We fit small robot arms in research labs and light-assembly cells, and customers want them to feel what they hold.
We need a set of three touch-sensing end effectors: a wide-opening two-jaw gripper, a slim two-jaw gripper for picking off trays, and a five-finger left hand.

1. Volume is 50 sets a year, at a build cost of at most €6,000 a set.
2. We are a small robotics workshop. No single tool or mould may cost over €1,500, and one fitter assembles with hand tools and a bench press.
3. Each jaw must feel force in three directions over at least 18 x 18 mm, and warn before the object slips. The hand must feel touch on its palm and on every digit.
4. Payload: 1.8 kg in either gripper, 0.3 kg at a fingertip of the hand.
5. The wide gripper opens at least 125 mm. Closed, it is at most 125 mm wide.
6. The tray gripper opens at least 90 mm. Its body, with connectors, is at most 200 x 70 mm, and its fingertips keep their height within 1 mm over the stroke.
7. Both grippers keep their jaw faces parallel and can grip a sheet of card.
8. The hand's palm, with its connector, is at most 95 mm wide. All drives sit inside the hand, and thumb and index can meet.
9. No unit stands more than 240 mm off the arm.
10. Any free stroke takes at most 1.5 s.
11. The grippers mount on ISO 9409-1-50-4-M6, on a wrist 63 mm across; the hand mounts on ISO 9409-1-31.5-4-M5. Each comes off with hand keys from outside.
12. Each unit has an eight-pole M8 tool connector: 24 V, 1.5 A, RS-485. The set draws at most 60 W. The emergency stop cuts this supply, and the grip must then hold.
13. Use is indoors and dry.
14. The three together weigh at most 3.5 kg.

The designer's answer:

**Feeling a slip before it happens**

I start at the contact. A 1.8 kg object weighs 17.7 N. At 40 N a jaw, two pads hold it with a friction of 17.7 / (2 x 40) = 0.22, which silicone should exceed with ease, so 40 N is my rated grip.

Strain gauges in the fingers would be cheap, but they see only the total force, and a slip only once the object moves. I use nine silicone pillars on each pad instead, 6 mm thick at 7 mm pitch, which makes a field of 20 x 20 mm. The middle one is tallest, those at the edges are 0.2 mm shorter and the corners 0.4 mm. The corners carry least and slip first: that is the warning. Each pillar is hollow, with a white reflector above a 0.8 mm pinhole. A photodiode behind it follows the spot of light in three directions.

One pad design serves both grippers: 200 a year from one small press mould. Each jaw can run 2.5 mm past the middle, so that the pillars press on a card before a stop is reached.

**Two grippers, two kinds of motion**

For the wide gripper I first consider slides. Even with overlapping lanes, the body must hold 62.5 mm of travel, 2.5 mm of overrun, a 40 mm carriage and about 41 mm of ends. That is 146 mm, and 125 is allowed. Parallelogram links fold up instead. With 110 mm links, half the opening is 110 sin a - 7.3. At the 45.5 degree stop this gives 71 mm, so it opens 142 mm; 90 mm links would give only 114.

One motor drives both fingers, which costs less than two and keeps them in step. A 32 mm gearmotor turns a Tr10 x 1.5 screw. Its bronze nut has a rack on each side, and these turn two 24-tooth pinions of module 1. A hexagon shaft joins each pinion to its inner link. At 5 N m a link, the pads give 5 / 0.110 = 45 N nearly closed, and more when open. The nut then carries 10 / 0.012 = 833 N. With a friction of 0.1 the screw needs 833 x 4.6 mm x tan 8.9° = 0.60 N m, and the gearhead gives 0.65. A ball screw would need less, but would let go when the stop cuts the supply. Space is tight: only 1.1 mm of bronze remains between thread and rack root, and a Tr12 screw would leave 0.1. Two angular-contact bearings hold the screw, and the upper takes the gripping thrust.

The same linkage would fail on trays, since over a 90 mm opening its tips drop 13 mm. There I use rails. With both carriages on one rail, half the body is 20 + 2.5 + 45 + 20 mm plus 20.5 mm of ends, or 216 mm in all. So I put one size 9 rail on each side of a central spine and let the fingers' feet cross in separate lanes. The body becomes 168 mm long and 62 wide, and the fingers step sideways so that their pads still meet. If one jaw alone meets something fixed, the peak of 120 N acts 106.5 mm above its rail. That is 12.8 N m: a short carriage takes about 7 and the long one about 19, so I use the long one.

A right- and left-hand Tr8 x 1.5 screw moves both jaws. For 80 N in all and the same friction of 0.1 it needs 80 x 3.63 mm x tan 9.7° = 50 mN m. Through a 2:1 belt that is 25 of the motor's 38 mN m. The belt lets the motor lie beside the screw, which keeps the body short.

**A hand without a forearm**

Tendons would want their motors behind the wrist, and there is no room there. Six N20 gearmotors, 12 x 10 mm, fit in the palm and thumb, with the knuckles 18 mm apart. Spur or bevel gears would let go without power, so each motor turns a hardened worm of 4.8 degrees lead against a 28-tooth bronze wheel. A bush below the worm and a pinned plug above it keep thrust off the gearhead.

A crossed link curls the outer segment, which saves four motors. It also adds to the lever at the fingertip: 75 mm to the knuckle and about 29 through the link. So 0.4 N m gives 3.8 N, and 0.3 kg needs 2.9. The thumb swings and bends, but is one stiff piece. Seven domes in the palm and two on each digit feel touch and press; they do not measure shear as the pads do.

**Materials and making**

At 50 sets, an injection mould for the palm breaks the tool limit. Palm, finger segments and covers are sintered in PA12, which also gives wire passages that a cutter can't reach. Bodies are milled from 6061; links, jaws and knuckle frames from 7075, since they are thin and loaded. All four fingers are alike. Motors, rails, lead screw, bearings, polymer bushes and sockets are bought.

**Leads, assembly and the arm**

On the wide gripper, the pad's lead goes round the tip pivot, down a covered groove in the outer link and round its base pin. On the tray gripper it runs down the finger and then rolls in a loop beside the slider. In the hand, slack bows behind the joints take up a full curl.

The fitter presses both bearings onto the drive screw at the bench, each by its inner ring, so no press force passes through the balls. The price is that each pinion must then pass the lower bearing with a 0.25 mm gap, and I widen the ends of the gear room for that. The tray gripper's drive is built and plugged in on its deck, then lowered into the housing.

Each unit has a mounting plate that is bolted to the arm first. Four screws then hold the unit to it: from the side, from beneath outside the 63 mm wrist, or from the back of the hand.

**Against the list**

- Volume and labour: milling, sintering and press fits suit 50 sets and a fitter's bench, but that one fitter can build them in a year isn't shown; the hours for a set have to be added up. Tools: not costed, but the only moulds are small ones for silicone; each needs a quote against the €1,500.
- Cost: not costed; parts and labour must be priced against the €6,000 before release. The shared pad, the single motor in each gripper, the identical fingers and the sintered nylon serve it.
- Sensing: the field is met at 20 x 20 mm, and touch is felt at 17 places on the hand. Force in three directions and slip warning are to be tested.
- Payload: to be tested. On paper the grippers give 45 N and 40 N a jaw and the hand 3.8 N at a fingertip, but at a screw friction of 0.15 the wide gripper would give only 37 N, so friction must be measured.
- Wide gripper: met, 142 mm open and about 113 mm wide closed.
- Tray gripper: met, 100 mm open, 176 x 62 mm with its socket. The rails keep the tips level; their play is to be measured.
- Parallel faces and card: met by the layout; the jaws' tilt under load is to be measured.
- Palm: met, 85 mm with its socket, all drives inside. Thumb and index should meet at about 64 degrees of swing; to be tested.
- Height: met; the tallest is 218 mm.
- Time: 1.3 s for the links and fingers, 52.5 mm at 37.5 mm/s = 1.4 s for the slides; to be tested.
- Mounting and connectors: met, with four M6 holes on a 50 mm circle or four M5 on 31.5, four outside screws to free each unit, and an eight-pin M8 socket for 24 V and 1.5 A on each.
- Power: to be tested. The motors are rated at 20 + 20 + 6 = 46 W, which leaves 14 W for their losses and the electronics. If that is too little, the motors' current limits must come down.
- Holding without supply: to be tested on all three. The Tr8 x 1.5 screw needs a friction above 1.5 / (3.14 x 7.25) x cos 15° = 0.064, the Tr10 above 0.05; the hand's worms need tan 4.8° x cos 20° = 0.08, which is close, though gearhead drag helps them. If they creep, they need a thicker worm with a smaller lead angle. A Tr8 x 2 would need 0.09, which at the 0.1 I reckon with is too close to letting go.
- Dry use: met; the hand is unsealed.
- Mass: about 2.75 kg by estimate; to be weighed.

The hand is the weak member. It has no slip clutch, and I estimate that its teeth bear about 10 N at a fingertip. A harder knock could strip them, so this stays open: the wheel needs a clutch, or the buyer must agree to limit the arm's force. The worm's 0.1 mm of end play alone moves the tip by 0.1 / 7 x 104 = 1.5 mm, since the link adds to the lever here too. The thumb can strike the palm, so the controller limits its bend at small swing angles; how far is still to be found on the first hand. After a loss of power each axis has to find its zero again on its opening stop. That would drop whatever it still holds, so the controller leaves every axis at rest when power returns, and opens it only on a separate command, given once the load is supported. This is still to be tried with a full load in the grip.

design.py (build123d, millimetres) builds the pieces and their assembly, and ends with product, the parts list, where each made piece names the folder of its shop programs. Its other words: bodies: what moves as one, the first standing still; joins: how the copies of a body hold; joints: a tree, each at 0 in the pose drawn; stops: copies that meet at the end of a range; loops: pins that close a linkage; couples: gears, screws, belts and cables; cables: drawn only; order: each copy with the way it comes from, and how far; show: about six seconds of the product at work; stands: false if it is held, hung or bolted down; mounted: what a wall, door or bench holds; yearly: how many are made in a year; spec: the ratings, loads, sizes and flows of such a product; drives: what moves each axis; tools: tool points with their payload. Part 1 of 4:

FILE: design.py
"""Tactile end effectors: a linkage gripper, a five-finger hand and a linear gripper, side by side on their mounting faces."""
import functools
import math

from build123d import *


# ---- Standard parts
PITCH = {1.6: 0.35, 2: 0.4, 2.5: 0.45, 3: 0.5, 4: 0.7, 8: 1.0, 10: 0.75, 12: 1.0}  # M8, M10 and M12 are the fine threads of sockets and lead nuts
CLEAR = {1.6: 1.8, 2: 2.2, 3: 3.4, 4: 4.5, 5: 5.5, 6: 6.6}
CAP_HEAD = {1.6: (3, 1.5), 2: (3.8, 1.5), 3: (5.5, 2.5), 4: (7, 3)}  # ISO 4762: head, key
BUTTON_HEAD = {3: (5.7, 1.65, 2), 4: (7.6, 2.2, 2.5)}  # ISO 7380: head, height, key
PAN_HEAD = {1.6: (3.2, 1.3), 2: (4, 1.6), 2.2: (4.2, 1.8)}  # ISO 7045, and the screw for plastics: head, height
SUNK_HEAD = {2: (4.48, 1.3), 3: (6.72, 2), 4: (8.96, 2.5), 5: (11.2, 3)}  # ISO 10642: head, key
BEARINGS, RACE_SLANT = {708: (8, 22, 7), 695: (5, 13, 4)}, {708: 0.7}
SEAT_PLAY, JOURNAL_PRESS = 0.01, 0.004  # outer rings slide into seats H7; journals k5
ISO_PCD, ISO_PILOT, ISO_SPIGOT, ISO_PIN, ISO_HEAD = 50, 31.5, 3, 6, (11, 4)  # ISO 9409-1-50-4-M6; room for a head, and the metal under it
SOCKET_THREAD, SOCKET_REACH, SOCKET_AF, SOCKET_NUT, SOCKET_NOSE, SOCKET_TAIL = 8, 10, 10, 2.5, 8, 5  # IEC 61076-2-104, M8 x 1, male
SERVICE_THREAD, SERVICE_AF, SERVICE_COLLAR, SERVICE_DEPTH = 10, 12, 2, 6  # the same, female: the plug screws into it
DOWEL, LEAD_IN, BORE_CHAMFER, BUSH_TIGHT = 3, 0.4, 0.3, 0.06
LEAD_D, LEAD_WAY, DISC_D = 0.9, 3, 20  # each pair of a pad's lead, their grooves, and the cutter that makes these
MOTOR_LEAD_D, SENSOR_LEAD_D = 0.9, 0.55  # in the hand
LINER, GROMMET, WIRE_GRIP = (LEAD_WAY, 2, 8), (LEAD_WAY + 1, 3.2, 4), (LEAD_WAY, 1.3, 4)  # hole, bore and length of the silicone sleeves

# ---- Tactile pad: z out of its back, y toward the fingertip, origin on the middle pillar
PAD_W, PAD_L, PAD_H, PAD_R, PAD_WALL = 24, 30.6, 8.6, 3, 1
PAD_Y = PAD_W / 2 - PAD_L / 2
PILLAR_D, PILLAR_PITCH, PILLAR_H, PILLAR_STEP = 6, 7, 4.2, 0.2
PAD_PLATE_T, SKIN_T, SKIN_SQUEEZE, PAD_BOARD_T, BAFFLE_T, PAD_FLOOR = 0.8, 0.8, 0.15, 0.8, 2, 1
CAVITY_D, REFLECTOR_D, REFLECTOR_T, REFLECTOR_GAP, PINHOLE_D, CELL_D = 4, 2, 0.5, 3.5, 0.8, 4.8
COLLAR_D, COLLAR_H, SPACER_D, RIM_GAP = 7.2, 0.1, 3, 0.15  # the plate stands on spacers and squeezes only a collar round each pillar
PAD_RIM = PAD_H - PAD_PLATE_T
SKIN_Z = PAD_RIM - SKIN_T
BAFFLE_Z = SKIN_Z - PAD_BOARD_T - BAFFLE_T
PAD_SEAT = BAFFLE_Z - PAD_BOARD_T
PAD_TIP = PAD_H + PILLAR_H
PILLARS = [(i * PILLAR_PITCH, j * PILLAR_PITCH) for j in (1, 0, -1) for i in (-1, 0, 1)]
PLATE_SCREWS = [(i * PILLAR_PITCH / 2, j * PILLAR_PITCH / 2) for j in (1, -1) for i in (-1, 1)]
PAD_SCREWS = [(x, y) for y in (7, -5) for x in (-8.2, 8.2)]
PAD_GRIP, PAD_SPOT = 2.2, 6  # what the M3 x 5 pass through, so that they enter under 3 mm; their counterbore
PAD_BAY, PAD_LEAD_Y, BOARD_LINK_AT, BOARD_LINK = -8.2, -13, (0, -15), (7.6, 3)

# ---- Linkage gripper: z out of the flange, x along the opening
BASE_D, BASE_FLATS, BASE_H, SHOULDER_Z, SHOULDER_KNEE, SHOULDER_R = 86, 83, 52, 39.5, 43.5, 10
BODY_W, BODY_T, CROWN_Z, BODY_EDGE_R, LOBE_R, LOBE_BLEND = 82, 42, 78, 3, 10.5, 3.5
# rows of the crown: height, width, thickness, corner radius
CROWN_ROWS = [(CROWN_Z, BODY_W, BODY_T, BODY_EDGE_R), (81, 81.96, 41.7, 4.2), (84, 81.8, 41, 6), (89, 81, 38.6, 9), (93.5, 79, 34.8, 11), (97.5, 75.2, 29.6, 11), (100.7, 69.6, 23.6, 9.5), (102.7, 63, 17.6, 7), (103.5, 56, 12, 4.5)]
INNER_PIVOT, OUTER_PIVOT, LINK_L = (19.5, 71), (37.5, 62), 110
LINK_ANGLE, LINKAGE_OPENING = 21, 140
INNER_T, OUTER_T, LINK_W, LINK_CHAMFER, CHAMFER_FROM = 11.5, 11, 21, 0.7, 3.5
YOKE_IN, EAR_OUT, YOKE_OUT, EAR_L = 21.6, 25, 27.5, 7
# corners of a yoke, inside and outside: across, along from the pivot, radius
INNER_CROTCH, INNER_FLARE, INNER_NECK = [(YOKE_IN, 22.5, 8), (8.5, 35.5, 8)], [(YOKE_OUT, 24, 12), (LINK_W / 2, 43.5, 8)], 47
OUTER_CROTCH, OUTER_FLARE, OUTER_NECK = [(YOKE_IN, 13.2, 5.2)], [(YOKE_OUT, 13, 4.5), (LINK_W / 2, 22.5, 4)], 25
KNEE = 14.3
OUTER_L = math.sqrt(LINK_L**2 - KNEE**2)
KNEE_TILT = math.degrees(math.asin(KNEE / LINK_L))
TONGUE_W, CLEVIS_W, CLEVIS_DEPTH, TIP_BOSS_R = 10, 11.2, 10, 6
TIP_PAD = (-14, 25.1)  # the back of the pad and its middle pillar, from the inner tip pivot
TIP_BACK, TIP_STRUT_Z = (8, 3), 19  # the wedge behind the pad at root and tip; where the strut meets it
TIP_OFFSET = (OUTER_PIVOT[0] - INNER_PIVOT[0], OUTER_PIVOT[1] - INNER_PIVOT[1])
COVER_W, COVER_T, COVER_FROM, HOOD_H, HOOD_L, HOOD_PAST = 16, 1.6, 12, 2.3, 15, 4
COVER_SCREWS = [(-4.7, 34), (4.7, 86)]
HEX_AF, HEX_PLAY, BASE_PIN_D, TIP_PIN_D, SLEEVE_D, SHAFT_PLAY = 6, 0.04, 6, 5, 10, 0.02
SHAFT_END = EAR_OUT - 0.2  # short of the ears, so that its screws clamp ears, sleeves and pinion
BASE_PIN_THREAD, TIP_PIN_THREAD, PIN_CHAMFER, SHAFT_CHAMFER = (4, 9.2), (3, 6.9), 0.3, 1.2  # size and depth
SLEEVE_BUSH, BASE_BUSH, TIP_BUSH = (10, 11, 10, 15, 0.5), (6, 7, 10, 11, 0.5), (5, 6, 4, 10, 0.5)  # bore, outside, length, flange
MODULE, PINION_TEETH, PINION_W, BACKLASH, PRESSURE_ANGLE = 1, 24, 16, 0.08, 20
PINION_R = MODULE * PINION_TEETH / 2
RACK_X = INNER_PIVOT[0] - PINION_R
DRIVE_D, DRIVE_LEAD, DRIVE_CLEAR, DRIVE_PLAY, DRIVE_FLANK = 10, 1.5, 0.15, 0.08, 15  # Tr10 x 1.5; its lead angle of 3 degrees locks it
DRIVE_COLLAR, DRIVE_RELIEF, TANG_W, TANG_L = (12, 1.5), 3, 3, 5
RACK_NUT, NUT_WAY, NUT_WAY_PLAY, FOOT_RING, SHIM = (22.9, 16.5), 28, 0.1, (30, 7.5, 1.8), (16, 0.2)  # width, length; outside, height, chamfer; bore, thickness
SHUT_ANGLE = 2.5  # of the links, with the nut on its lower stop: each pad has then passed the middle by its pillars' stroke
NUT_STOP = BASE_H + FOOT_RING[1]
GEAR_SLOT, GEAR_ROOF, HEAD_BEARING_Z = (76.6, 16.6, 5.2), 85, 87  # the roof is the upper stop of the nut
GEAR_END_W, PINION_PASS = 21, 0.25  # width of the gear room's ends; a pinion's gap to the foot bearing on its way in
PINION_ASIDE = BEARINGS[708][1] / 2 + PINION_PASS + PINION_R + MODULE - INNER_PIVOT[0]
LOBE_SLOT_W, LOBE_SLOT_X, LOBE_PASS_Z, BASE_LEAD_X = 5.2, 42.4, 57, 34.3
GEARMOTOR_D, GEARMOTOR_L, ENCODER, GEARMOTOR_PCD, GEARMOTOR_PILOT, MOTOR_FACE = 32, 42, (26, 6), 26, 14, 49
FLANGE_D, FLANGE_T, FLANGE_PLAY, FLANGE_SCREW_Y, FLANGE_SCREW_Z, FLANGE_THREAD = 78, 8, 0.08, 6, 4.5, 11
MOTOR_RECESSES = [(GEARMOTOR_D + 2, MOTOR_FACE - GEARMOTOR_L - 1), (ENCODER[0] + 2, MOTOR_FACE - GEARMOTOR_L - ENCODER[1] - 1)]  # diameter, floor
BASE_ROOM_D, BASE_CEILING, BASE_BAY, BAY_ROOF, BASE_SOCKET_WALL = 77, 36, (77, 36), 45.5, 5
COLUMN_PCD, COLUMN_R, BASE_CUTTER_R = 67, 4.5, 5.5
BODY_SCREWS = [(x, y) for x in (-30, 30) for y in (-14, 14)]
BODY_DOWELS = [(24, 16), (-24, -16)]
STANDOFFS, STANDOFF_L = [(x, y) for x in (-19, 19) for y in (-13, 13)], 20
ROUND_BOARD_D, ROUND_BOARD_HOLE, ROUND_BOARD_FLAT, BOARD_T = 74, 35, 29, 1.6
SOCKET_Z, LIGHT_Z, LIGHT_D = (14.5, 28.5), 6.5, 5
ROUND_BOARD_Z = BAY_ROOF - STANDOFF_L

# ---- Linear gripper: z out of the flange, x along the opening; the right finger runs in the front lane
BOX_L, BOX_W, DECK_Z, CAP_H, CAP_T, CAP_LIP, BOX_R, CAP_EDGE_R = 168, 62, 52, 56, 12.5, 2, 3, 2
DECK_T = 3
BOX_WALL, BULKHEAD_T, CAP_ROOM = 2.5, 8, (10, 7)
HOUSING_END = BOX_L / 2 - CAP_T
BAY_END, BAY_SIDE, DECK_UNDER = HOUSING_END - BULKHEAD_T, BOX_W / 2 - BOX_WALL, DECK_Z - DECK_T
LINEAR_POSE, LINEAR_OPENING = 69, 100
FINGER_TOP, FINGER_T, FINGER_W, FINGER_BACK, FINGER_R = 158.5, 9, 27, 4.5, 44
FOOT_Z, TOE_Z, FOOT_L, FOOT_Y, DOGLEG = 59, 67, 69, (-26.5, -2), (90, 121)
FINGER_PAD_Z = FINGER_TOP - FINGER_W / 2
COVER_ANGLE, COVER_TOP, FINGER_SCREW_Z, FINGER_SCREW_Y = 55, 124, 89, (-11.5, -20.5)
FINGER_LEAD_Y, GROOVE_DEPTH, GROOVE_TOP = -6, 2.4, 122
JAW_L, JAW_Z, JAW_TOP = 26, 53, 63
TOE_SCREWS, TOE_DOWEL = [(-7, -11), (7, -11)], (-7, -19.5)
TOE_LEAD, JAW_LEAD, JAW_WINDOW = (0, -24), (0, -24.5), 7  # the lead leaves its liner in a window, clear of the metal
LEG_Y, LEG_Z, JAW_SCREWS_X = (-27.5, -24, -22), 34, (-8.5, 8.5)  # outside, seat, inside
STRIP_Y, STRIP_T, STRIP_SCREW_X = (-21.5, -3.5), 0.5, 61
WINDOW_X, WINDOW_Y = (-55.5, 26), (-28, -12)
SPINE_T, RAIL_Z, RAIL_X, RAIL_PITCH = 6, 38.5, (-62.5, 32.5), 20
RAIL, CARRIAGE, CARRIAGE_HOLES = (9, 6.5), (39.9, 20, 10, 2), (16, 15, 3)  # MGN9H: width, height; length, width, height, gap; pitches, depth
RAIL_HOLES = [RAIL_X[0] + 7.5 + RAIL_PITCH * k for k in range(5)]
SLIDER_T, SLIDER_KEY, LUG_R = 3.4, 8, 7.5
SCREW_D, SCREW_LEAD, SCREW_Z, NUT_D, NUT_COLLAR = 8, 1.5, 22.3, 12, 1.5
MOTOR_D, MOTOR_L, MOTOR_AT, MOTOR_PCD, MOTOR_SHAFT, MOTOR_PILOT, BELT_TAKE_UP = 22, 40, (-17.3, 13.7), 17, 3, 8, 1
BELT_PITCH, BELT_W, BELT_T, PULLEY_TEETH, PULLEY_HUB, PULLEY_W, SET_FLAT = 2, 4, 0.8, (16, 32), 3.5, 5.5, 0.4  # GT2
CAP_SCREWS = [(y, z) for y in (-25.3, 25.3) for z in (6, 45.5)]
BULKHEAD_SCREW_X, DECK_SCREW_Y, FLOOR_SCREW_Y = BAY_END + 3.5, 13, 6
LINEAR_BOARD, LINEAR_BOARD_X, LINEAR_BOARD_Z, CAP_SOCKETS = (38, 55), -43.5, 10.5, [(-12, 28), (12, 28)]
# The flange lies sunk in the housing and leaves the motor its room; its screws stand outside the arm's wrist
LINEAR_FLANGE = [(-47, -27), (23, -27), (23, -2), (53, -2), (53, 27), (-47, 27)]
LINEAR_FLANGE_T, FLANGE_PROUD, FLANGE_CORNER, FLANGE_WEB, FLANGE_BOSS = 4, 0.2, 5.2, 5.5, (10, 9.5)  # tops of the web over it and of the bosses
LINEAR_FLANGE_SCREWS = [(-41.5, -21.5), (-41.5, 21.5), (47, 4), (47, 21.5)]
TRAY_Z, TRAY_BARS, TRAY_WAIST, TRAY_FOOT, TRAY_POST, TRAY_SCREWS = (3, 5.8, 8.3), (13, 8), 28, 41, 7, (0, 16)  # under its foot, under the rest, top
GUIDE_X, GUIDE_Y, GUIDE_Z, GUIDE_WALL, GUIDE_FOOT, GUIDE_LEAD = (-10, 37, 54), (-28, -20, -17), (25.3, 32), 1.5, 2.4, (-24, 28.5)  # eye, post and foot
PAD_PLUG_RISES = (3.2, 5)  # of the pads' leads over their plugs; the first turns outward below its slider's lug
GUIDE_SCREWS = [(44.5, -20), (50.5, -20)]  # under the slot strip
LINEAR_BOARD_SCREWS = [(x, y) for x in (-11, 15) for y in (-23.3, 23.3)]
JAW_X = FOOT_L - JAW_L / 2  # from the finger's back to the middle of its jaw
JAW_SHUT = FINGER_BACK + PAD_TIP - JAW_X
NUT_X = -JAW_SHUT - LINEAR_OPENING / 2  # the nut's inner end, from the middle of its jaw
PILLAR_STROKE = 2.5  # each jaw runs so far past the middle, until its slider meets the bulkhead
NUT_L = BAY_END + JAW_SHUT - PILLAR_STROKE + NUT_X - NUT_COLLAR
CARRIAGE_Y = SPINE_T / 2 + CARRIAGE[2]
BELT_SPAN = math.dist(MOTOR_AT, (0, SCREW_Z))
BELT_ANGLE = math.degrees(math.atan2(SCREW_Z - MOTOR_AT[1], -MOTOR_AT[0]))

# ---- Hand: z out of the heel, the palm faces -y. A knuckle has its pin on x, its worm at +y and its motor at -z
PALM_W, PALM_FRONT, PALM_SEAM, PALM_BACK, PALM_WALL, PALM_R = 77, -17, -14, 14, 2, 7
HEEL_X, HEEL_Z, HEEL_R, HEEL_FLOOR = -32, (12, 35), 13, 3.2
KNUCKLES, KNUCKLE_Y, LANE_W, HOOD_Z, HOOD_R, SCALLOP = [(-25.8, 90), (-7.8, 97), (10.2, 86), (28.2, 73)], -9, 18.1, 11, 17, 10.5
DIGITS, CURLS, CURL_RANGE = ["index", "middle", "ring", "little"], [0, 4, 1, 4.5], 75
OPEN_STOP, STOP_HEEL, SWING_STOP = 2, (7.7, 4, 7.2, 13), (6, 10, 4)  # degrees past straight; half width, front, back, top; from, to, height
PROXIMAL_L, DISTAL_BEND = 41, 24
FRAME_W, FRAME_GAP, FRAME_R, FRAME_BACK, FRAME_WALL, FRAME_Z = 16, 12.4, 7.5, 17, 2.5, (-10.9, -8.4)
FRAME_FLAT, FRAME_TOP, FRAME_TOE = 11, 3.2, -2.8  # the end of the cheeks' flat, the top of the back, the front of the floor
FRAME_SCREWS, FRAME_GRIP = [(x, z) for z in (0.5, -6.5) for x in (-4, 4)], 2
THUMB_CLEAR = 2.4  # ISO 273 medium for M2, which takes up the scatter of the sintered thumb
BED_PLAY, BED_RIB, BED_FRONT, BED_LEDGE, MOTOR_PLAY = 0.1, 1.8, 11, 2, 0.3  # each frame lies between two ribs of the palm, on a ledge
KNUCKLE_LEAD, THUMB_LEAD, THUMB_LOCK, THUMB_LUG, THUMB_CHEEK = (4.6, 2.4), (4.1, 2.6), (-1.3, -11.3), -13.5, 10
WORM_BUSH = (3.03, 4.02, 2.2, 5.6, 0.5)  # bore, outside, length, flange
THRUST_PLUG, THRUST_PIN_Z = (5, 3.7, 3), 4.6  # diameter, height, length of its journal
WORM_END_PLAY = 0.1  # of each worm, between its bush and its plug
HAND_MODULE, HAND_TEETH, HAND_WHEEL_W, HAND_BACKLASH, HAND_WORM_D, WORM_OFFSET = 0.5, 28, 4, 0.05, 5.95, 10
HAND_WORM_Z, HAND_WORM_NECK, HAND_WORM_BEVEL, HAND_SET_Z = (-7.9, -4.7, -2.7, 2.7), 4.6, 0.7, -6.3  # foot, top of hub, thread from and to
N20, N20_HOLES, N20_PILOT, N20_GRIP, N20_SHAFT = (12, 10, 30), 9, 4, 1.1, (3, 10, 1)  # with its encoder; shaft, length, flat
SPINDLE_D, SPINDLE_NOSE, SPINDLE_PRESS, SPINDLE_FLAT, SPINDLE_NOTCH = 4, 3.5, 0.03, 1.6, 3.2
THUMB_HUBS, THUMB_WHEEL_L, THUMB_SET_Z = (9, 6), 12.3, -3.7  # the hubs fill the frame's gap
KNUCKLE_PIN, LINK_PIN, SMALL_PIN, RUNNING, NYLON_PLAY, TIGHT = 3, 2.5, 2, 0.03, 0.2, 0.02
DRIVE_PIN_R, DRIVE_SLOT, ANCHOR, CRANK, COUPLER_X, COUPLER_T, COUPLER_W = 4, 0.6, (-4.3, -3.5), (4, -3.4), -5.95, 1.5, 3.2
INNER_CHEEK, CHEEK_SWEEP, JOINT_BUSH = (-4.2, -2.3), 10, (3.5, 8.3)  # carries the crank pin's second end; seat and length
GRIP_AT, GRIP_LEAN, LEAD_BOSS_D, GROOVE_FLOOR, GROOVE_W = (4.7, 2.8, 9), 33, 6, 2.4, 2.6  # the wires leave the segment beside its wheel, and roll on a boss
KNUCKLE_BOW = [(5.2, 3.2, 6), (5.2, 8.6, 3.4), (5.2, 8.6, -4)]  # corners of the slack that a full curl takes up
MIDDLE_BOW = [(0, 6.3, 7.2), (0, 7.8, 0), (0.6, 3.2, -4.5)]  # the same behind the middle joint, from its axis
COUPLER_L = math.dist(ANCHOR, (CRANK[0], PROXIMAL_L + CRANK[1]))
HUB_R, BEAM_W, BEAM_T, POD_Z, POD_FRONT, POD_SENSOR_Z = 6.7, 8.4, 9.4, (9, 27.5), -9.5, 18.3
# rows of the lofted segments: along, half width, front, back
DISTAL_ROWS = [(6.5, 7.9, -7, 7), (14, 7.6, -6.5, 7), (24, 7.3, -6, 6.3), (34, 7, -5.6, 4.9), (42, 6.1, -4.9, 3.1), (47.5, 5, -3.9, 1.6), (50, 3.6, -2.7, 0.3)]
DISTAL_SENSOR = (-6.6, 37.5, 4)  # y, z, tilt
POD_ROWS = [(POD_Z[0], 6.6, -7.5, 4.5), (13, 7.7, -9, 5), (21, 7.7, -9.2, 5), (POD_Z[1], 7.2, -8.8, 4.8)]
THUMB_POD_ROWS = [(-13.7, 9.6, -2.5, 19.5), (-21, 10.3, -3, 20.2), (-31, 10, -2.2, 20.4)]
THUMB_ROWS = [(-29, 9, 0.6, 19.8), (-41, 9.2, 2.4, 21.5), (-52, 8.9, 2.8, 21), (-63, 8.2, 1.4, 17), (-71, 7.3, -0.8, 12), (-77.5, 6, -2.4, 7), (-81, 3.9, -1.8, 3.2)]
THUMB_SENSORS = [(-3.6, -23, -6, 38), (-1.5, -66.5, 12, 0)]  # y, z, tilt, roll about the motor
DISTAL_CHANNEL, THUMB_CHANNEL, TIP_WIRES = [(0, 3, 6.5), (0, 0, 27), (0, -3.9, 34.5)], [(0, 8, -42), (0, 8, -58), (0, 1.8, -65.5)], 4.2
TIP_DOME, DOME_SINK, DOME_WALL, DOME_BEAD, TIP_BOARD_T = (15, 9.4), 2.3, 1.4, (0.45, 0.6), 0.8
BUTTON_D, BUTTON_H, BUTTON_RIM = 12, 4.2, (14.4, 1)
BUTTONS = [(-21.5, 66), (2, 66), (2, 45), (2, 24), (24.5, 52), (28.5, 36), (24.5, 20)]
PALM_SCREWS = [(-34.2, 73.5), (-16.5, 53), (14.5, 36), (-29.3, 3.6), (34.5, 3), (37, 55.5)]
PALM_SWELL, SCALLOP_HORN = (1.4, 26.5, 30, 64), (4.5, 7, 8)  # beside the little finger: height, from, full, to; the outer scallops' rise, run and radius
SWIVEL, THUMB_WAY, SWING_RANGE, THUMB_RANGE = (-19.5, -7, 9.5), 200, 70, 43
THUMB_PIVOT, TURRET_Z, TURRET_FLOOR, TURRET_HUB, TURRET_BOSS, TURRET_CHEEK = (8, 21.8), 17.7, 2, 6, 3.5, 2.3
TURRET_BACK, TURRET_CORNER = 4, 4  # its rounded rear corners swing past the wall of the palm's notch
NOTCH_X, NOTCH_Y, NOTCH_Z, HEEL_SLIT = -8.3, 6, 48, (-26.5, 9, 17, 2.6)
HAND_BOARD_Y, HAND_BOARD_T, HAND_BOARD_BOX, BOARD_NOTCH = -7.8, 1.2, (-5.7, 35.5, 5.8, 58), (33.8, 52.7)
HAND_BOARD_SCREWS, POST_D, PILOT = [(-2.3, 21), (31.5, 8.5), (19.2, 53.5)], 5, (1.7, 7.6)
HAND_SOCKET, PLUG_WINDOW = (1.5, 25), [(0.5, 17), (30, 17), (30, 33), (11.5, 33), (11.5, 39), (20, 39), (20, 47), (-4.5, 47), (-4.5, 24), (0.5, 24)]
WRIST_PCD, WRIST_PILOT, WRIST_SPIGOT, WRIST_PIN = 31.5, 20, 2.2, 5  # ISO 9409-1-31.5-4-M5, the size that lies within the heel
WRIST_AT, WRIST_D, WRIST_T, BRACKET_T = (14.3, 8.1), 44, 4, 3
BRACKET = [(-7, HEEL_FLOOR), (35.6, HEEL_FLOOR), (33, 55.5, 4), (-14.5, 55.5, 4), (-14.5, 18.5, 4), (-7, 18.5, 3.2)]
BRACKET_SCREWS, INSERT, INSERT_BOSS = [(-10, 23), (-10, 44), (28.5, 12), (28.5, 51)], (4, 4), (8, 7)  # diameters and lengths

# ---- Middles of the sockets on the boards
ROUND_SOCKETS = {"tool": (-24, 0), "service": (-25.6, 11), "pad 1": (27.5, -10.5), "pad 2": (-25.6, -11), "motor": (-10, 29.5), "feedback": (28.4, 9.5), "light": (12, 29.3)}
LINEAR_SOCKETS = {"tool": (-12, 16.6), "service": (-13.5, 10.5), "pad 1": (12, -16.5), "pad 2": (13, 10.5), "motor": (13, 16.6), "feedback": (2, -23.6)}
HAND_SOCKETS = {"tool": [(23.5, 19.5)], "palm": [(3, 55)], "motor": [(-0.3, 42.3), (-0.3, 36.6), (12, 42.4), (22.5, 29.7), (12, 29.7), (-0.3, 30.9)],
                "digit": [(-1, 26), (7.5, 24.8), (16, 24.8), (24.5, 24.8), (6, 20)]}
PALM_SOCKET, PAD_SOCKET, PLUG_H, SMALL_PLUG_H = (-10, 66), (-3.8, -12.6), 4.2, 1.6

# ---- Where the three stand, each on the spigot of its flange
LINKAGE = Pos(-177.5, -15.5, ISO_SPIGOT) * Rot(0, 0, 30)
HAND = Pos(4, -20, WRIST_SPIGOT + WRIST_T - HEEL_FLOOR) * Rot(0, 0, 32)
LINEAR = Pos(188.5, 25.5, ISO_SPIGOT + FLANGE_PROUD) * Rot(0, 0, -31)

X, Y, Z = Vector(1, 0, 0), Vector(0, 1, 0), Vector(0, 0, 1)
BOTH = (1, -1)
UPRIGHT = (Align.CENTER, Align.CENTER, Align.MIN)
CUT, KEEP = Mode.SUBTRACT, Mode.INTERSECT


# ---- Sketch shapes and holes
class Outline(BaseSketchObject):
    """A polygon through corners (u, v), or (u, v, radius) where one is rounded."""

    def __init__(self, *corners, mode=Mode.ADD):
        face = Face(Wire.make_polygon([c[:2] for c in corners]))
        for u, v, r in (c for c in corners if len(c) == 3):
            face = face.fillet_2d(r, [face.vertices().sort_by_distance((u, v, 0))[0]])
        super().__init__(face, mode=mode)


class Panel(Outline):
    """A rectangle from u0 to u1 and from v0 to v1."""

    def __init__(self, u0, u1, v0, v1, r=0, mode=Mode.ADD):
        super().__init__(*[(u, v, r) if r else (u, v) for u, v in ((u0, v0), (u1, v0), (u1, v1), (u0, v1))], mode=mode)


class Oval(BaseSketchObject):
    """A section between an ellipse and a rectangle."""

    def __init__(self, half, v0, v1, fullness=2.8):
        bulge = lambda t: math.copysign(abs(t) ** (2 / fullness), t)
        points = [(half * bulge(math.cos(a)), (v0 + v1) / 2 + (v1 - v0) / 2 * bulge(math.sin(a))) for a in (math.radians(15 + 30 * k) for k in range(12))]
        super().__init__(Face(Wire([Edge.make_spline(points, periodic=True, parameters=list(range(13)))])))


def mirrored(*half):
    """The corners of an outline that is symmetric about the v axis."""
    return [*half, *[(-c[0], *c[1:]) for c in reversed(half)]]


def polar(r, angle):
    return r * math.cos(math.radians(angle)), r * math.sin(math.radians(angle))


def circle_of(d, first=45):
    return [polar(d / 2, first + 90 * k) for k in range(4)]


def at_y(y):
    """The sketch plane (x, z) at y; it extrudes toward -y."""
    return Plane.XZ.offset(-y)


def facing(point, way, across=None):
    return Location(Plane(origin=point, z_dir=way, x_dir=across))


def drilled(points, way, d, depth, mode=CUT):
    with Locations([facing(p, way) for p in points]):
        Cylinder(d / 2, depth, align=UPRIGHT, mode=mode)


def posts(points, way, d, height):
    drilled(points, way, d, height, Mode.ADD)


def core_depth(size, depth):
    return depth + 2.5 * PITCH[size]


def tapped(points, way, size, depth):
    """A blind thread, and the tap drill's hole beyond it."""
    drilled(points, way, size, depth)
    drilled(points, way, size - PITCH[size], core_depth(size, depth))


def counterbored(points, way, size, depth, d, sunk):
    drilled(points, way, CLEAR[size], depth)
    drilled(points, way, d, sunk)


def countersunk(points, way, size, depth):
    head = SUNK_HEAD[size][0]
    drilled(points, way, CLEAR[size], depth)
    with Locations([facing(p, way) for p in points]):
        Cone(head / 2, size / 2, (head - size) / 2, align=UPRIGHT, mode=CUT)


def seat_d(number):
    return BEARINGS[number][1] + SEAT_PLAY


def lead_in(points, way, d):
    with Locations([facing(p, way) for p in points]):
        Cone(d / 2 + BORE_CHAMFER, d / 2 - BORE_CHAMFER, 2 * BORE_CHAMFER, align=UPRIGHT, mode=CUT)


def bearing_seat(point, way, number, deeper=0):
    drilled([point], way, seat_d(number), BEARINGS[number][2] + deeper)


def channel(points, d):
    """A round passage through a sintered piece."""
    for a, b in zip(points, points[1:]):
        drilled([a], Vector(b) - Vector(a), d, math.dist(a, b))
    if points[1:-1]:
        with Locations(points[1:-1]):
            Sphere(d / 2 + 0.1, mode=CUT)


def turned(*corners, mode=Mode.ADD):
    """Revolves the half section (radius, z) about z."""
    with BuildSketch(Plane.XZ) as section:
        Outline(*corners)
    revolve(Plane.XZ * section.sketch_local, Axis.Z, mode=mode)


def lofted(rows):
    loft([Plane.XY.offset(z) * oval_section(*row) for z, *row in rows])


def oval_section(half, front, back):
    with BuildSketch() as section:
        Oval(half, front, back)
    return section.sketch


def spigot_profile(pilot, length):
    r = (pilot - SHAFT_PLAY) / 2
    return [(r - LEAD_IN, -length), (r, LEAD_IN - length), (r, 0)]


def iso_flange(thickness):
    """The tool's side of ISO 9409-1-50-4-M6 in the face z = 0: spigot g6, seat of the dowel, and clearance holes. Four M6 x 10 with low heads hold it on the arm."""
    turned((0, -ISO_SPIGOT), *spigot_profile(ISO_PILOT, ISO_SPIGOT), (0, 0))
    drilled([(x, y, 0) for x, y in circle_of(ISO_PCD)], Z, CLEAR[6], thickness)
    drilled([(0, ISO_PCD / 2, 0)], Z, ISO_PIN - TIGHT, thickness)


# ---- Gears and screws
def lead_angle(module, worm_d):
    return math.degrees(math.asin(module / worm_d))


def worm_lead(module, worm_d):
    return math.pi * module / math.cos(math.radians(lead_angle(module, worm_d)))


def wheel_radius(module, teeth, helix):
    return module * teeth / 2 / math.cos(math.radians(helix))


def wheel_teeth(module, teeth, helix, width, backlash):
    """An involute wheel about z, straight or right-handed, with a tooth on +x in its middle plane."""
    pitch, pressure = wheel_radius(module, teeth, helix), math.radians(PRESSURE_ANGLE)
    base, root, tip = pitch * math.cos(pressure), pitch - 1.25 * module, pitch + module
    involute = lambda a: math.tan(a) - a
    half = lambda r: math.degrees(math.pi / 2 / teeth - backlash / 2 / pitch + involute(pressure) - involute(math.acos(min(base / r, 1))))
    twist = math.degrees(width * math.tan(math.radians(helix)) / pitch)
    edges = []
    for k in range(teeth):
        middle = 360 * k / teeth - twist / 2
        rising, falling = ([(*polar(r, middle + side * half(r)), -width / 2) for r in (root, (root + tip) / 2, tip)] for side in (-1, 1))
        following = (*polar(root, middle + 360 / teeth - half(root)), -width / 2)
        edges += [Edge.make_three_point_arc(*rising), Edge.make_line(rising[2], falling[2]), Edge.make_three_point_arc(*falling[::-1]), Edge.make_line(falling[0], following)]
    rim = Wire(edges)
    return Solid.make_loft([rim, rim.rotate(Axis.Z, twist).translate((0, 0, width))], ruled=True)


def groove_width(lead, flank, above, play=0):
    """Of a thread's or a rack's groove, so far above its pitch line."""
    return lead / 2 + play + 2 * above * math.tan(math.radians(flank))


def thread_grooves(pitch_d, lead, flank, depth, turns, play=0):
    """Turns of a right-hand groove about z; turn 0 leaves +x at z = 0. A negative depth cuts outward, in a nut."""
    heights = (-abs(depth), abs(depth))
    corners = [(pitch_d / 2 + math.copysign(1, depth) * h, 0, side * groove_width(lead, flank, h, play) / 2) for side in (-1, 1) for h in heights[::-side]]
    turn = Solid.sweep(Face(Wire.make_polygon(corners)), Wire([Edge.make_helix(lead, lead, pitch_d / 2)]), is_frenet=True)
    return [turn.translate((0, 0, k * lead)) for k in turns]


# ---- Tactile pad
def pad_outline(inset):
    with BuildSketch() as outline:
        with Locations((0, PAD_Y)):
            RectangleRounded(PAD_W - 2 * inset, PAD_L - 2 * inset, PAD_R - min(inset, PAD_WALL))
    return outline.sketch


def make_pad_casing():
    with BuildPart() as casing:
        extrude(pad_outline(0), PAD_RIM - RIM_GAP)
        extrude(Plane.XY.offset(PAD_SEAT) * pad_outline(PAD_WALL), PAD_RIM, mode=CUT)
        with BuildSketch(Plane.XY.offset(PAD_FLOOR)):  # bay for the chips and the plug
            Panel(PAD_WALL - PAD_W / 2, PAD_W / 2 - PAD_WALL, PAD_Y - PAD_L / 2 + PAD_WALL, PAD_BAY, PAD_R - PAD_WALL)
        extrude(amount=PAD_RIM, mode=CUT)
        drilled([(x, y, 0) for x, y in PAD_SCREWS], Z, 3, PAD_SEAT)
        drilled([(x, y, 0) for x, y in PLATE_SCREWS], Z, 1.6, PAD_SEAT)
        drilled([(0, PAD_LEAD_Y, 0)], Z, LEAD_WAY + 1, PAD_FLOOR)
    return casing.part


def make_pad_plate():
    with BuildPart() as plate:
        extrude(pad_outline(0), PAD_PLATE_T)
        drilled([(x, y, 0) for x, y in PILLARS], Z, PILLAR_D + 0.2, PAD_PLATE_T)
        drilled([(x, y, 0) for x, y in PLATE_SCREWS], Z, CLEAR[1.6], PAD_PLATE_T)
    return plate.part


def make_pillar_skin():
    """Nine hollow pillars; the short ones at the corners slip first."""
    with BuildPart() as skin:
        extrude(pad_outline(PAD_WALL + 0.2), SKIN_T)
        posts([(x, y, 0) for x, y in PILLARS], Z, COLLAR_D, SKIN_T + COLLAR_H)
        for x, y in PILLARS:
            shoulder = PAD_TIP - SKIN_Z - PILLAR_STEP * (bool(x) + bool(y)) - PILLAR_D / 2
            posts([(x, y, 0)], Z, PILLAR_D, shoulder)
            with Locations((x, y, shoulder)):
                Sphere(PILLAR_D / 2, arc_size1=0, align=UPRIGHT)
        with Locations(PILLARS):
            Cone(CAVITY_D / 2, REFLECTOR_D / 2, REFLECTOR_GAP, align=UPRIGHT, mode=CUT)
        drilled([(x, y, REFLECTOR_GAP) for x, y in PILLARS], Z, REFLECTOR_D, REFLECTOR_T)
        drilled([(x, y, 0) for x, y in PLATE_SCREWS], Z, SPACER_D + 0.1, SKIN_T + COLLAR_H)
    return skin.part


def make_reflector():
    with BuildPart() as reflector:
        Cylinder(REFLECTOR_D / 2, REFLECTOR_T, align=UPRIGHT)
    return reflector.part


def make_photodiode_board():
    with BuildPart() as board:
        extrude(pad_outline(PAD_WALL + 0.15), PAD_BOARD_T)
        drilled([(x, y, 0) for x, y in PLATE_SCREWS], Z, CLEAR[1.6], PAD_BOARD_T)
    return board.part


def make_pinhole_board():
    with BuildPart() as board:
        add(make_photodiode_board())
        drilled([(x, y, 0) for x, y in PILLARS], Z, PINHOLE_D, PAD_BOARD_T)
    return board.part


def make_baffle():
    """One dark cell for each photodiode."""
    with BuildPart() as baffle:
        with BuildSketch():
            side = PAD_W - 2 * (PAD_WALL + 0.3)
            RectangleRounded(side, side, PAD_R - PAD_WALL)
        extrude(amount=BAFFLE_T)
        drilled([(x, y, 0) for x, y in PILLARS], Z, CELL_D, BAFFLE_T)
        drilled([(x, y, 0) for x, y in PLATE_SCREWS], Z, CLEAR[2], BAFFLE_T)
    return baffle.part


def make_board_link():
    with BuildPart() as link:
        Box(*BOARD_LINK, BAFFLE_T, align=UPRIGHT)
    return link.part


# ---- Linkage gripper
FLANGE_DOWEL = polar(COLUMN_PCD / 2, 45)


def flange_screws(side):
    """Places on one flat of the base, where a key reaches them with the gripper on the arm."""
    return [(side * BASE_FLATS / 2, k * FLANGE_SCREW_Y, FLANGE_SCREW_Z) for k in BOTH]


def make_round_base():
    with BuildPart() as base:
        Cylinder(BASE_D / 2, BASE_H, align=UPRIGHT)
        with BuildSketch(Plane.YZ):
            rim = BASE_D / 2 + 1
            Outline(*mirrored((rim, 0), (rim, SHOULDER_Z), (BODY_T / 2, SHOULDER_KNEE, SHOULDER_R), (BODY_T / 2, BASE_H)))
        extrude(amount=BASE_FLATS / 2, both=True, mode=KEEP)
        drilled([(0, 0, 0)], Z, FLANGE_D, FLANGE_T)
        with BuildSketch(Plane.XY.offset(FLANGE_T)) as room:
            Circle(BASE_ROOM_D / 2)
            Panel(-BASE_D, BASE_SOCKET_WALL - BASE_FLATS / 2, -BASE_D, BASE_D, mode=CUT)
            for k in range(4):
                with Locations(Rot(0, 0, 45 + 90 * k) * Pos(COLUMN_PCD / 2 + COLUMN_R, 0)):
                    SlotOverall(4 * COLUMN_R, 2 * COLUMN_R, mode=CUT)
            offset(amount=-BASE_CUTTER_R)
            offset(amount=BASE_CUTTER_R)
        extrude(amount=BASE_CEILING - FLANGE_T, mode=CUT)
        with BuildSketch(Plane.XY.offset(BASE_CEILING)):  # bay under the upper body
            add(room.sketch_local)
            RectangleRounded(*BASE_BAY, BASE_CUTTER_R, mode=KEEP)
            offset(amount=0.3 - BASE_CUTTER_R)
            offset(amount=BASE_CUTTER_R - 0.3)
        extrude(amount=BAY_ROOF - BASE_CEILING, mode=CUT)
        deck = BASE_H - BAY_ROOF
        drilled([(0, 0, BAY_ROOF)], Z, GEARMOTOR_D + 1, MOTOR_FACE - BAY_ROOF)
        drilled([(0, 0, BASE_H)], -Z, GEARMOTOR_PILOT, deck)
        countersunk([(x, y, BASE_H) for x, y in circle_of(GEARMOTOR_PCD, 0)], -Z, 3, BASE_H - MOTOR_FACE)
        drilled([(x, y, BASE_H) for x, y in BODY_SCREWS], -Z, CLEAR[4], deck)
        drilled([(x, y, BASE_H) for x, y in BODY_DOWELS], -Z, DOWEL - TIGHT, deck)
        drilled([(x, y, BASE_H) for x, y in STANDOFFS], -Z, 3, deck)
        drilled([(side * BASE_LEAD_X, 0, BASE_H) for side in BOTH], -Z, GROMMET[0], deck)
        lead_in([(0, 0, 0)], Z, FLANGE_D)
        drilled([(*FLANGE_DOWEL, FLANGE_T)], Z, DOWEL + TIGHT, 6)
        for side in BOTH:
            countersunk(flange_screws(side), -side * X, 3, BASE_SOCKET_WALL)
        for z, size in zip(SOCKET_Z, (SOCKET_THREAD, SERVICE_THREAD)):
            drilled([(-BASE_FLATS / 2, 0, z)], X, size, BASE_SOCKET_WALL)
        drilled([(0, -BASE_D / 2, LIGHT_Z)], Y, LIGHT_D, 6)
    return base.part


def make_flange():
    """Is bolted to the arm first; the base then slides over it and is screwed to its rim."""
    r = (FLANGE_D - FLANGE_PLAY) / 2
    with BuildPart() as flange:
        turned((0, 0), (r, 0), (r, FLANGE_T - LEAD_IN), (r - LEAD_IN, FLANGE_T), (0, FLANGE_T))
        iso_flange(FLANGE_T)
        drilled([(x, y, ISO_HEAD[1]) for x, y in circle_of(ISO_PCD)], Z, ISO_HEAD[0], FLANGE_T)
        for d, floor in MOTOR_RECESSES:
            drilled([(0, 0, floor)], Z, d, FLANGE_T)
        drilled([(*FLANGE_DOWEL, 0)], Z, DOWEL - TIGHT, FLANGE_T)
        for side in BOTH:
            tapped(flange_screws(side), -side * X, 3, FLANGE_THREAD)
        with BuildSketch(Plane.XY.offset(LIGHT_Z - LIGHT_D / 2 - 1)):  # room for the status light
            with Locations((0, -r)):
                SlotOverall(26, LIGHT_D + 3, rotation=90)
        extrude(amount=FLANGE_T, mode=CUT)
    return flange.part


def make_upper_body():
    with BuildPart() as body:
        with BuildSketch(Plane.XZ) as front:
            Panel(-BODY_W / 2, BODY_W / 2, BASE_H - 12, CROWN_Z + 12)
            with Locations([(side * OUTER_PIVOT[0], OUTER_PIVOT[1]) for side in BOTH]):
                Circle(LOBE_R)
            fillet([v for v in front.vertices() if abs(abs(v.X) - BODY_W / 2) < 0.01 and BASE_H - 1 < v.Y < CROWN_Z], LOBE_BLEND)
        extrude(amount=BODY_T / 2, both=True)
        rims = [e for face in body.faces().filter_by(Plane.XZ) for e in face.edges() if BASE_H - 11 < e.center().Z < CROWN_Z + 11]
        fillet(rims, BODY_EDGE_R)
        split(bisect_by=Plane.XY.offset(BASE_H), keep=Keep.TOP)
        split(bisect_by=Plane.XY.offset(CROWN_Z), keep=Keep.BOTTOM)
        for z, *row in CROWN_ROWS:
            with BuildSketch(Plane.XY.offset(z)):
                RectangleRounded(*row)
        loft()
        with BuildSketch(Plane.XY.offset(BASE_H)) as gears:  # gear room
            RectangleRounded(*GEAR_SLOT)
            RectangleRounded(NUT_WAY, RACK_NUT[0] + NUT_WAY_PLAY, GEAR_SLOT[2])  # its flat walls keep the nut from turning
            with Locations([(side * (GEAR_SLOT[0] / 2 - GEAR_SLOT[2]), 0) for side in BOTH]):  # corner reliefs let the pinions in beside the foot bearing
                SlotOverall(GEAR_END_W, 2 * GEAR_SLOT[2], rotation=90)
        extrude(amount=GEAR_ROOF - BASE_H, mode=CUT)
        drilled([(0, 0, BASE_H)], Z, FOOT_RING[0], FOOT_RING[1])
        bearing_seat((0, 0, GEAR_ROOF), Z, 708, HEAD_BEARING_Z + SHIM[1] - GEAR_ROOF)
        drilled([(0, 0, HEAD_BEARING_Z)], Z, SHIM[0], BEARINGS[708][2] + 1)
        for side in BOTH:  # way for the pad's lead round the outer pin
            for x, top in ((LOBE_SLOT_X, CROWN_Z), (GEAR_SLOT[0] / 2 - 6, LOBE_PASS_Z)):
                with BuildSketch(Plane.XY.offset(BASE_H)):
                    with Locations((side * (x + 12), 0)):
                        SlotOverall(24, LOBE_SLOT_W)
                extrude(amount=top - BASE_H, mode=CUT)
        mouth = body.edges().group_by(Axis.Z)[0].filter_by(lambda e: abs(e.center().X) < GEAR_SLOT[0] / 2 and abs(e.center().Y) < FOOT_RING[0] / 2 + 1)
        chamfer(mouth, LEAD_IN)  # leads in the pinions and the foot ring
        for (x, z), bush in ((INNER_PIVOT, SLEEVE_BUSH), (OUTER_PIVOT, BASE_BUSH)):
            drilled([(side * x, -BODY_T / 2, z) for side in BOTH], Y, bush[1], BODY_T)
            for face in BOTH:
                lead_in([(side * x, face * BODY_T / 2, z) for side in BOTH], -face * Y, bush[1])
        tapped([(x, y, BASE_H) for x, y in BODY_SCREWS], Z, 4, 9)
        drilled([(x, y, BASE_H) for x, y in BODY_DOWELS], Z, DOWEL + TIGHT, 6)
    return body.part


def yoke_outline(crotch, flare, neck):
    """A link's fork round the body: u across, v along it from the pivot."""
    with BuildSketch() as yoke:
        step = EAR_L + YOKE_OUT - EAR_OUT
        Outline(*mirrored((EAR_OUT, -EAR_L), (EAR_OUT, EAR_L, 4), (YOKE_OUT, step), *flare, (LINK_W / 2, neck)))
        Outline(*mirrored((YOKE_IN, -EAR_L), *crotch), mode=CUT)
    return yoke.sketch


def link_bar(x, start, end, thickness):
    """The straight part of a link, with the clevis for the tip carrier."""
    with BuildPart() as bar:
        with BuildSketch(Plane.XZ):
            with Locations((x, (start + end) / 2 - thickness / 2)):
                SlotCenterToCenter(end - start + thickness, thickness, rotation=90)
        extrude(amount=LINK_W / 2, both=True)
        chamfer([e for face in bar.faces().filter_by(Plane.XZ) for e in face.edges()], LINK_CHAMFER)
        split(bisect_by=Plane.XY.offset(start + CHAMFER_FROM), keep=Keep.TOP)
        with Locations((x, 0, start)):
            Box(thickness, LINK_W, CHAMFER_FROM, align=UPRIGHT)
        with Locations([facing((x + i * (thickness / 2 + 0.5), j * LINK_W / 2, start + CHAMFER_FROM), -j * Y, Z) for i in BOTH for j in BOTH]):  # run-out of the chamfers
            Cone(LINK_CHAMFER + 0.48, 0, LINK_CHAMFER + 0.48, align=UPRIGHT, mode=CUT)
        with BuildSketch(Plane.YZ.offset(x)):
            Panel(-CLEVIS_W / 2, CLEVIS_W / 2, end - CLEVIS_DEPTH, end + 2 * thickness, 2.6)
        extrude(amount=thickness, both=True, mode=CUT)
        drilled([(x, -LINK_W / 2, end)], Y, TIP_PIN_D, LINK_W)
    return bar.part


def make_inner_link():
    with BuildPart() as link:
        with BuildSketch(Plane.XZ):
            with Locations((0, LINK_L / 2)):
                SlotCenterToCenter(LINK_L, INNER_T, rotation=90)
            RegularPolygon((HEX_AF + HEX_PLAY) / 2, 6, major_radius=False, mode=CUT)
        extrude(amount=YOKE_OUT, both=True)
        extrude(Plane.YZ * yoke_outline(INNER_CROTCH, INNER_FLARE, INNER_NECK), INNER_T, both=True, mode=KEEP)
        add(link_bar(0, INNER_NECK, LINK_L, INNER_T))
    return link.part

def make_outer_link():
    """z runs along the bar; the yoke leaves it at a knee of 45 degrees."""
    half, slant = OUTER_T / 2, OUTER_T / 2 * math.sqrt(2)
    face, top = KNEE + half, OUTER_NECK * math.sqrt(2) - KNEE + half
    with BuildPart() as link:
        with BuildSketch(Plane.XZ):
            Outline((slant / 2, -slant / 2), (face, face - slant, 2), (face, top), (KNEE - half, top), (KNEE - half, KNEE - half + slant, 5.5), (-slant / 2, slant / 2))
            Circle(half)
            Circle(BASE_PIN_D / 2, mode=CUT)
        extrude(amount=YOKE_OUT, both=True)
        stub = Plane(origin=(0, 0, 0), x_dir=Y, z_dir=X - Z)
        extrude(stub * yoke_outline(OUTER_CROTCH, OUTER_FLARE, 2 * top), top, both=True, mode=KEEP)
        add(link_bar(KNEE, top, OUTER_L, OUTER_T))
        with BuildSketch(Plane.YZ.offset(face)):  # recess for the cover
            Panel(-COVER_W / 2, COVER_W / 2, 0, OUTER_L - CLEVIS_DEPTH - 3, 2.6)
        extrude(amount=-COVER_T, mode=CUT)
        with BuildSketch(Plane.YZ.offset(face)):  # groove for the pad's lead
            Panel(-LEAD_WAY / 2 - 0.1, LEAD_WAY / 2 + 0.1, 0, OUTER_L)
        extrude(amount=-COVER_T - LEAD_WAY, mode=CUT)
        drilled([(0, 0, 0)], X + Z, LEAD_WAY, KNEE * math.sqrt(2) + 2.5)
        tapped([(face - COVER_T, y, z) for y, z in COVER_SCREWS], -X, 2, 5.2)
    return link.part


def make_link_cover():
    """Shuts the lead in; its hood leads it round the tip pivot."""
    face, hood = KNEE + OUTER_T / 2, OUTER_L - HOOD_L
    with BuildPart() as cover:
        with BuildSketch(Plane.YZ.offset(face)):
            Panel(0.2 - COVER_W / 2, COVER_W / 2 - 0.2, COVER_FROM, OUTER_L - CLEVIS_DEPTH - 3.2, 2.5)
        extrude(amount=-COVER_T)
        with BuildSketch(Plane.XZ):
            Outline((face, hood - HOOD_H), (face + HOOD_H, hood, 1.5), (face + HOOD_H, OUTER_L + HOOD_PAST, 0.8), (face, OUTER_L + HOOD_PAST))
        extrude(amount=LINK_W / 2, both=True)
        with Locations((face, 0, OUTER_L)):
            Box(2 * (TIP_BOSS_R - OUTER_T / 2 + 0.4), CLEVIS_W, 2 * CLEVIS_DEPTH, mode=CUT)
        countersunk([(face, y, z) for y, z in COVER_SCREWS], -X, 2, COVER_T)
    return cover.part


def strut_tangent(r):
    """Where the strut's back, seen from its root on the wedge, touches a circle about the outer pivot."""
    root = Vector(wedge_back(TIP_STRUT_Z), TIP_STRUT_Z) - Vector(TIP_OFFSET)
    return Vector(TIP_OFFSET) + root.normalized().rotate(Axis.Z, -math.degrees(math.acos(TIP_BOSS_R / root.length))) * r


def wedge_back(z):
    return TIP_PAD[0] + TIP_BACK[0] + (TIP_BACK[1] - TIP_BACK[0]) * (z - TIP_PAD[1] - PAD_Y + PAD_L / 2) / PAD_L


def strut_groove_path():
    """The middle of the disc cutter that grooves the strut's back and the outer boss for the lead."""
    r = TIP_BOSS_R - 2.1 + DISC_D / 2
    end = strut_tangent(r)
    angle = (end - Vector(TIP_OFFSET)).get_signed_angle(X)
    with BuildLine() as path:
        Line(end + (Vector(wedge_back(TIP_STRUT_Z), TIP_STRUT_Z) - strut_tangent(TIP_BOSS_R)) * 0.7, end)
        CenterArc(TIP_OFFSET, r, angle, -angle - 20)
    return path.wire()


def make_tip_carrier():
    """Origin on the inner tip pivot, x outward."""
    face, foot, top = TIP_PAD[0], TIP_PAD[1] + PAD_Y - PAD_L / 2, TIP_PAD[1] + PAD_W / 2
    on_pad = Plane(origin=(face, 0, TIP_PAD[1]), x_dir=Y, z_dir=X)
    with BuildPart() as carrier:
        with BuildSketch(Plane.XZ):
            Outline((face, foot), (wedge_back(foot), foot), (wedge_back(top), top), (face, top))
        extrude(amount=PAD_W / 2, both=True)
        extrude(on_pad * pad_outline(0), TIP_BACK[0], mode=KEEP)
        with BuildSketch(Plane.XZ):
            SlotCenterPoint(Vector(TIP_OFFSET) / 2, TIP_OFFSET, 2 * TIP_BOSS_R)
            Outline((-TIP_BOSS_R, 0), TIP_OFFSET, tuple(strut_tangent(TIP_BOSS_R))[:2], (wedge_back(TIP_STRUT_Z), TIP_STRUT_Z), (face + 1, TIP_STRUT_Z), (face + 1, foot), (-TIP_BOSS_R, foot, 2.6))
        extrude(amount=TONGUE_W / 2, both=True)
        with BuildSketch(Plane.XZ):
            SlotArc(strut_groove_path(), DISC_D)
        extrude(amount=LEAD_WAY / 2, both=True, mode=CUT)
        drilled([(0, -TONGUE_W / 2, 0), (TIP_OFFSET[0], -TONGUE_W / 2, TIP_OFFSET[1])], Y, TIP_BUSH[1], TONGUE_W)
        drilled([(face, 0, TIP_PAD[1] + PAD_LEAD_Y)], X, LEAD_WAY, 20)
        drilled([(face, x, TIP_PAD[1] + y) for x, y in PAD_SCREWS], X, CLEAR[3], PAD_GRIP)
        drilled([(face + PAD_GRIP, x, TIP_PAD[1] + y) for x, y in PAD_SCREWS], X, PAD_SPOT, TIP_BACK[0])
    return carrier.part


DRIVE_PITCH_D, DRIVE_DEPTH = DRIVE_D - DRIVE_LEAD / 2, DRIVE_LEAD / 4 + DRIVE_CLEAR  # the depth is from the pitch line


def drive_screw_profile():
    """Half section of its blank, from the foot; z = 0 is the nut's lower stop."""
    bore, _, width = BEARINGS[708]
    journal, crest, relief, collar = (bore + JOURNAL_PRESS) / 2, DRIVE_D / 2, bore / 2, DRIVE_COLLAR[0] / 2
    low, high = BASE_H + width - NUT_STOP, HEAD_BEARING_Z - NUT_STOP
    foot, head, neck = low - width + 0.3, high + width - 0.3, high - DRIVE_COLLAR[1]
    return [(journal - LEAD_IN, foot), (journal, foot + LEAD_IN), (journal, low), (crest, low), (crest, neck - DRIVE_RELIEF), (relief, neck - DRIVE_RELIEF), (relief, neck),
            (collar, neck), (collar, high), (journal, high), (journal, head - LEAD_IN), (journal - LEAD_IN, head)]


def make_drive_screw():
    """Stands between two angular-contact bearings, the upper of which takes the thrust of the grip."""
    profile = drive_screw_profile()
    foot, end = profile[0][1], profile[4][1]
    with BuildPart() as screw:
        turned((0, foot), *profile, (0, profile[-1][1]))
        for groove in thread_grooves(DRIVE_PITCH_D, DRIVE_LEAD, DRIVE_FLANK, DRIVE_DEPTH, range(-1, math.ceil(end / DRIVE_LEAD)), DRIVE_PLAY):
            add(groove, mode=CUT)
        with BuildSketch(Plane.XZ):
            half = TANG_W / 2 + RUNNING
            Panel(-half, half, foot - 1, foot + TANG_L + 0.5, 0.5)
            Outline(*mirrored((half + LEAD_IN, foot), (half, foot + LEAD_IN)))
        extrude(amount=DRIVE_D, both=True, mode=CUT)
    return screw.part


def nut_lift(angle):
    """Above its lower stop, at that angle of the links."""
    return PINION_R * math.radians(angle - SHUT_ANGLE)


def rack_gaps():
    """Their heights on the nut. With upright links a gap of each pinion faces a tooth of the rack."""
    pitch = math.pi * MODULE
    first = (INNER_PIVOT[1] - NUT_STOP - nut_lift(0) + pitch / 2) % pitch
    return [first + k * pitch for k in range(math.ceil(RACK_NUT[1] / pitch))]


def make_rack_nut():
    """Rides on the screw and turns both pinions."""
    width, length = RACK_NUT
    with BuildPart() as nut:
        Box(2 * (RACK_X + MODULE), width, length, align=UPRIGHT)
        drilled([(0, 0, 0)], Z, DRIVE_D - DRIVE_LEAD, length)
        with BuildSketch(Plane.XZ):
            for side in BOTH:
                with Locations([(0, z) for z in rack_gaps()]):
                    Outline(*[(side * (RACK_X + h), k * groove_width(math.pi * MODULE, PRESSURE_ANGLE, h) / 2) for k in BOTH for h in (-1.25 * MODULE, 1.25 * MODULE)[::k * side]])
        extrude(amount=width, both=True, mode=CUT)
        for groove in thread_grooves(DRIVE_PITCH_D, DRIVE_LEAD, DRIVE_FLANK, -DRIVE_DEPTH, range(-1, math.ceil(length / DRIVE_LEAD) + 1)):
            add(groove, mode=CUT)
    return nut.part


def foot_ring_profile():
    outside, height, chamfer = FOOT_RING
    r = (outside - RUNNING) / 2
    return [(r - chamfer, height), (r, height - chamfer), (r, 0)]


def make_foot_ring():
    """Seat of the lower bearing, and the nut's lower stop."""
    with BuildPart() as ring:
        turned((0, FOOT_RING[1]), *foot_ring_profile(), (0, 0))
        drilled([(0, 0, 0)], Z, seat_d(708), FOOT_RING[1])
        lead_in([(0, 0, FOOT_RING[1])], -Z, seat_d(708))
    return ring.part


def make_pinion():
    """Four teeth to each flat of the hexagon, so that it is timed in all six places; each corner points at a gap."""
    with BuildPart() as pinion:
        add(wheel_teeth(MODULE, PINION_TEETH, 0, PINION_W, BACKLASH))
        with BuildSketch():
            RegularPolygon((HEX_AF + HEX_PLAY) / 2, 6, major_radius=False, rotation=180 / PINION_TEETH)
        extrude(amount=PINION_W, both=True, mode=CUT)
    return pinion.part


def chamfered_bar(r, start, end, chamfer):
    return [(0, start), (r - chamfer, start), (r, start + chamfer), (r, end - chamfer), (r - chamfer, end), (0, end)]


def make_sleeve():
    """Journal and spacer between pinion and yoke."""
    r, length = SLEEVE_D / 2 - SHAFT_PLAY, YOKE_IN - PINION_W / 2
    with BuildPart() as sleeve:
        turned(*chamfered_bar(r, 0, length, LEAD_IN))
        with BuildSketch():
            RegularPolygon((HEX_AF + HEX_PLAY) / 2, 6, major_radius=False)
        extrude(amount=length, mode=CUT)
    return sleeve.part


def pin_ends(half, size, depth):
    for side in BOTH:
        tapped([(0, 0, side * half)], -side * Z, size, depth)


def make_drive_shaft():
    r = HEX_AF / 2 + 1
    with BuildPart() as shaft:
        with BuildSketch():
            RegularPolygon(HEX_AF / 2, 6, major_radius=False)
        extrude(amount=SHAFT_END, both=True)
        turned(*chamfered_bar(r, -SHAFT_END, SHAFT_END, SHAFT_CHAMFER), mode=KEEP)
        pin_ends(SHAFT_END, *BASE_PIN_THREAD)
    return shaft.part


def pivot_pin(d, half, size, depth):
    r = (d - SHAFT_PLAY) / 2
    with BuildPart() as pin:
        turned(*chamfered_bar(r, -half, half, PIN_CHAMFER))
        pin_ends(half, size, depth)
    return pin.part


def make_base_pin():
    return pivot_pin(BASE_PIN_D, EAR_OUT, *BASE_PIN_THREAD)


def make_tip_pin():
    return pivot_pin(TIP_PIN_D, LINK_W / 2, *TIP_PIN_THREAD)


def make_round_board():
    with BuildPart() as board:
        with BuildSketch() as outline:
            Circle(ROUND_BOARD_D / 2)
            Panel(-BASE_D, -ROUND_BOARD_FLAT, -BASE_D, BASE_D, mode=CUT)
            with Locations(circle_of(COLUMN_PCD + 5)):
                Circle(COLUMN_R + 4.5, mode=CUT)
            with Locations((ROUND_BOARD_D / 2, 0)):
                Circle(5, mode=CUT)
            Circle(ROUND_BOARD_HOLE / 2, mode=CUT)
        extrude(amount=BOARD_T)
        drilled([(x, y, 0) for x, y in STANDOFFS], Z, 3.2, BOARD_T)
    return board.part


def make_gearmotor():
    with BuildPart() as motor:
        posts([(0, 0, 0)], -Z, GEARMOTOR_D, GEARMOTOR_L)
        posts([(0, 0, -GEARMOTOR_L)], -Z, *ENCODER)
        posts([(0, 0, 0)], Z, GEARMOTOR_PILOT - 0.03, 1.1)
        drilled([(0, 0, 1.1)], -Z, 6.1, 10)
        drilled([(x, y, 0) for x, y in circle_of(GEARMOTOR_PCD, 0)], -Z, 3, 6)
    return motor.part


def make_gearmotor_shaft():
    shoulder = BASE_H - MOTOR_FACE + 0.1
    with BuildPart() as shaft:
        posts([(0, 0, -8.8)], Z, 6, 8.8 + shoulder + TANG_L)
        with Locations([(side * TANG_W, 0, shoulder) for side in BOTH]):
            Box(TANG_W, 8, TANG_L, align=UPRIGHT, mode=CUT)
    return shaft.part


def make_status_light():
    with BuildPart() as light:
        turned((0, -9), (LIGHT_D / 2 + 0.04, -9), (LIGHT_D / 2 + 0.04, 0.9, 1.2), (0, 0.9))
    return light.part


def make_standoff():
    with BuildPart() as standoff:
        with BuildSketch():
            RegularPolygon(2.5, 6, major_radius=False)
        extrude(amount=STANDOFF_L)
        posts([(0, 0, 0)], -Z, 3, 6)
        drilled([(0, 0, STANDOFF_L)], -Z, 3, 7)
    return standoff.part


# ---- Linear gripper
def linear_flange_outline(grown):
    with BuildSketch() as outline:
        Outline(*[(x, y, FLANGE_CORNER) for x, y in LINEAR_FLANGE])
        if grown:
            offset(amount=grown)
    return outline.sketch
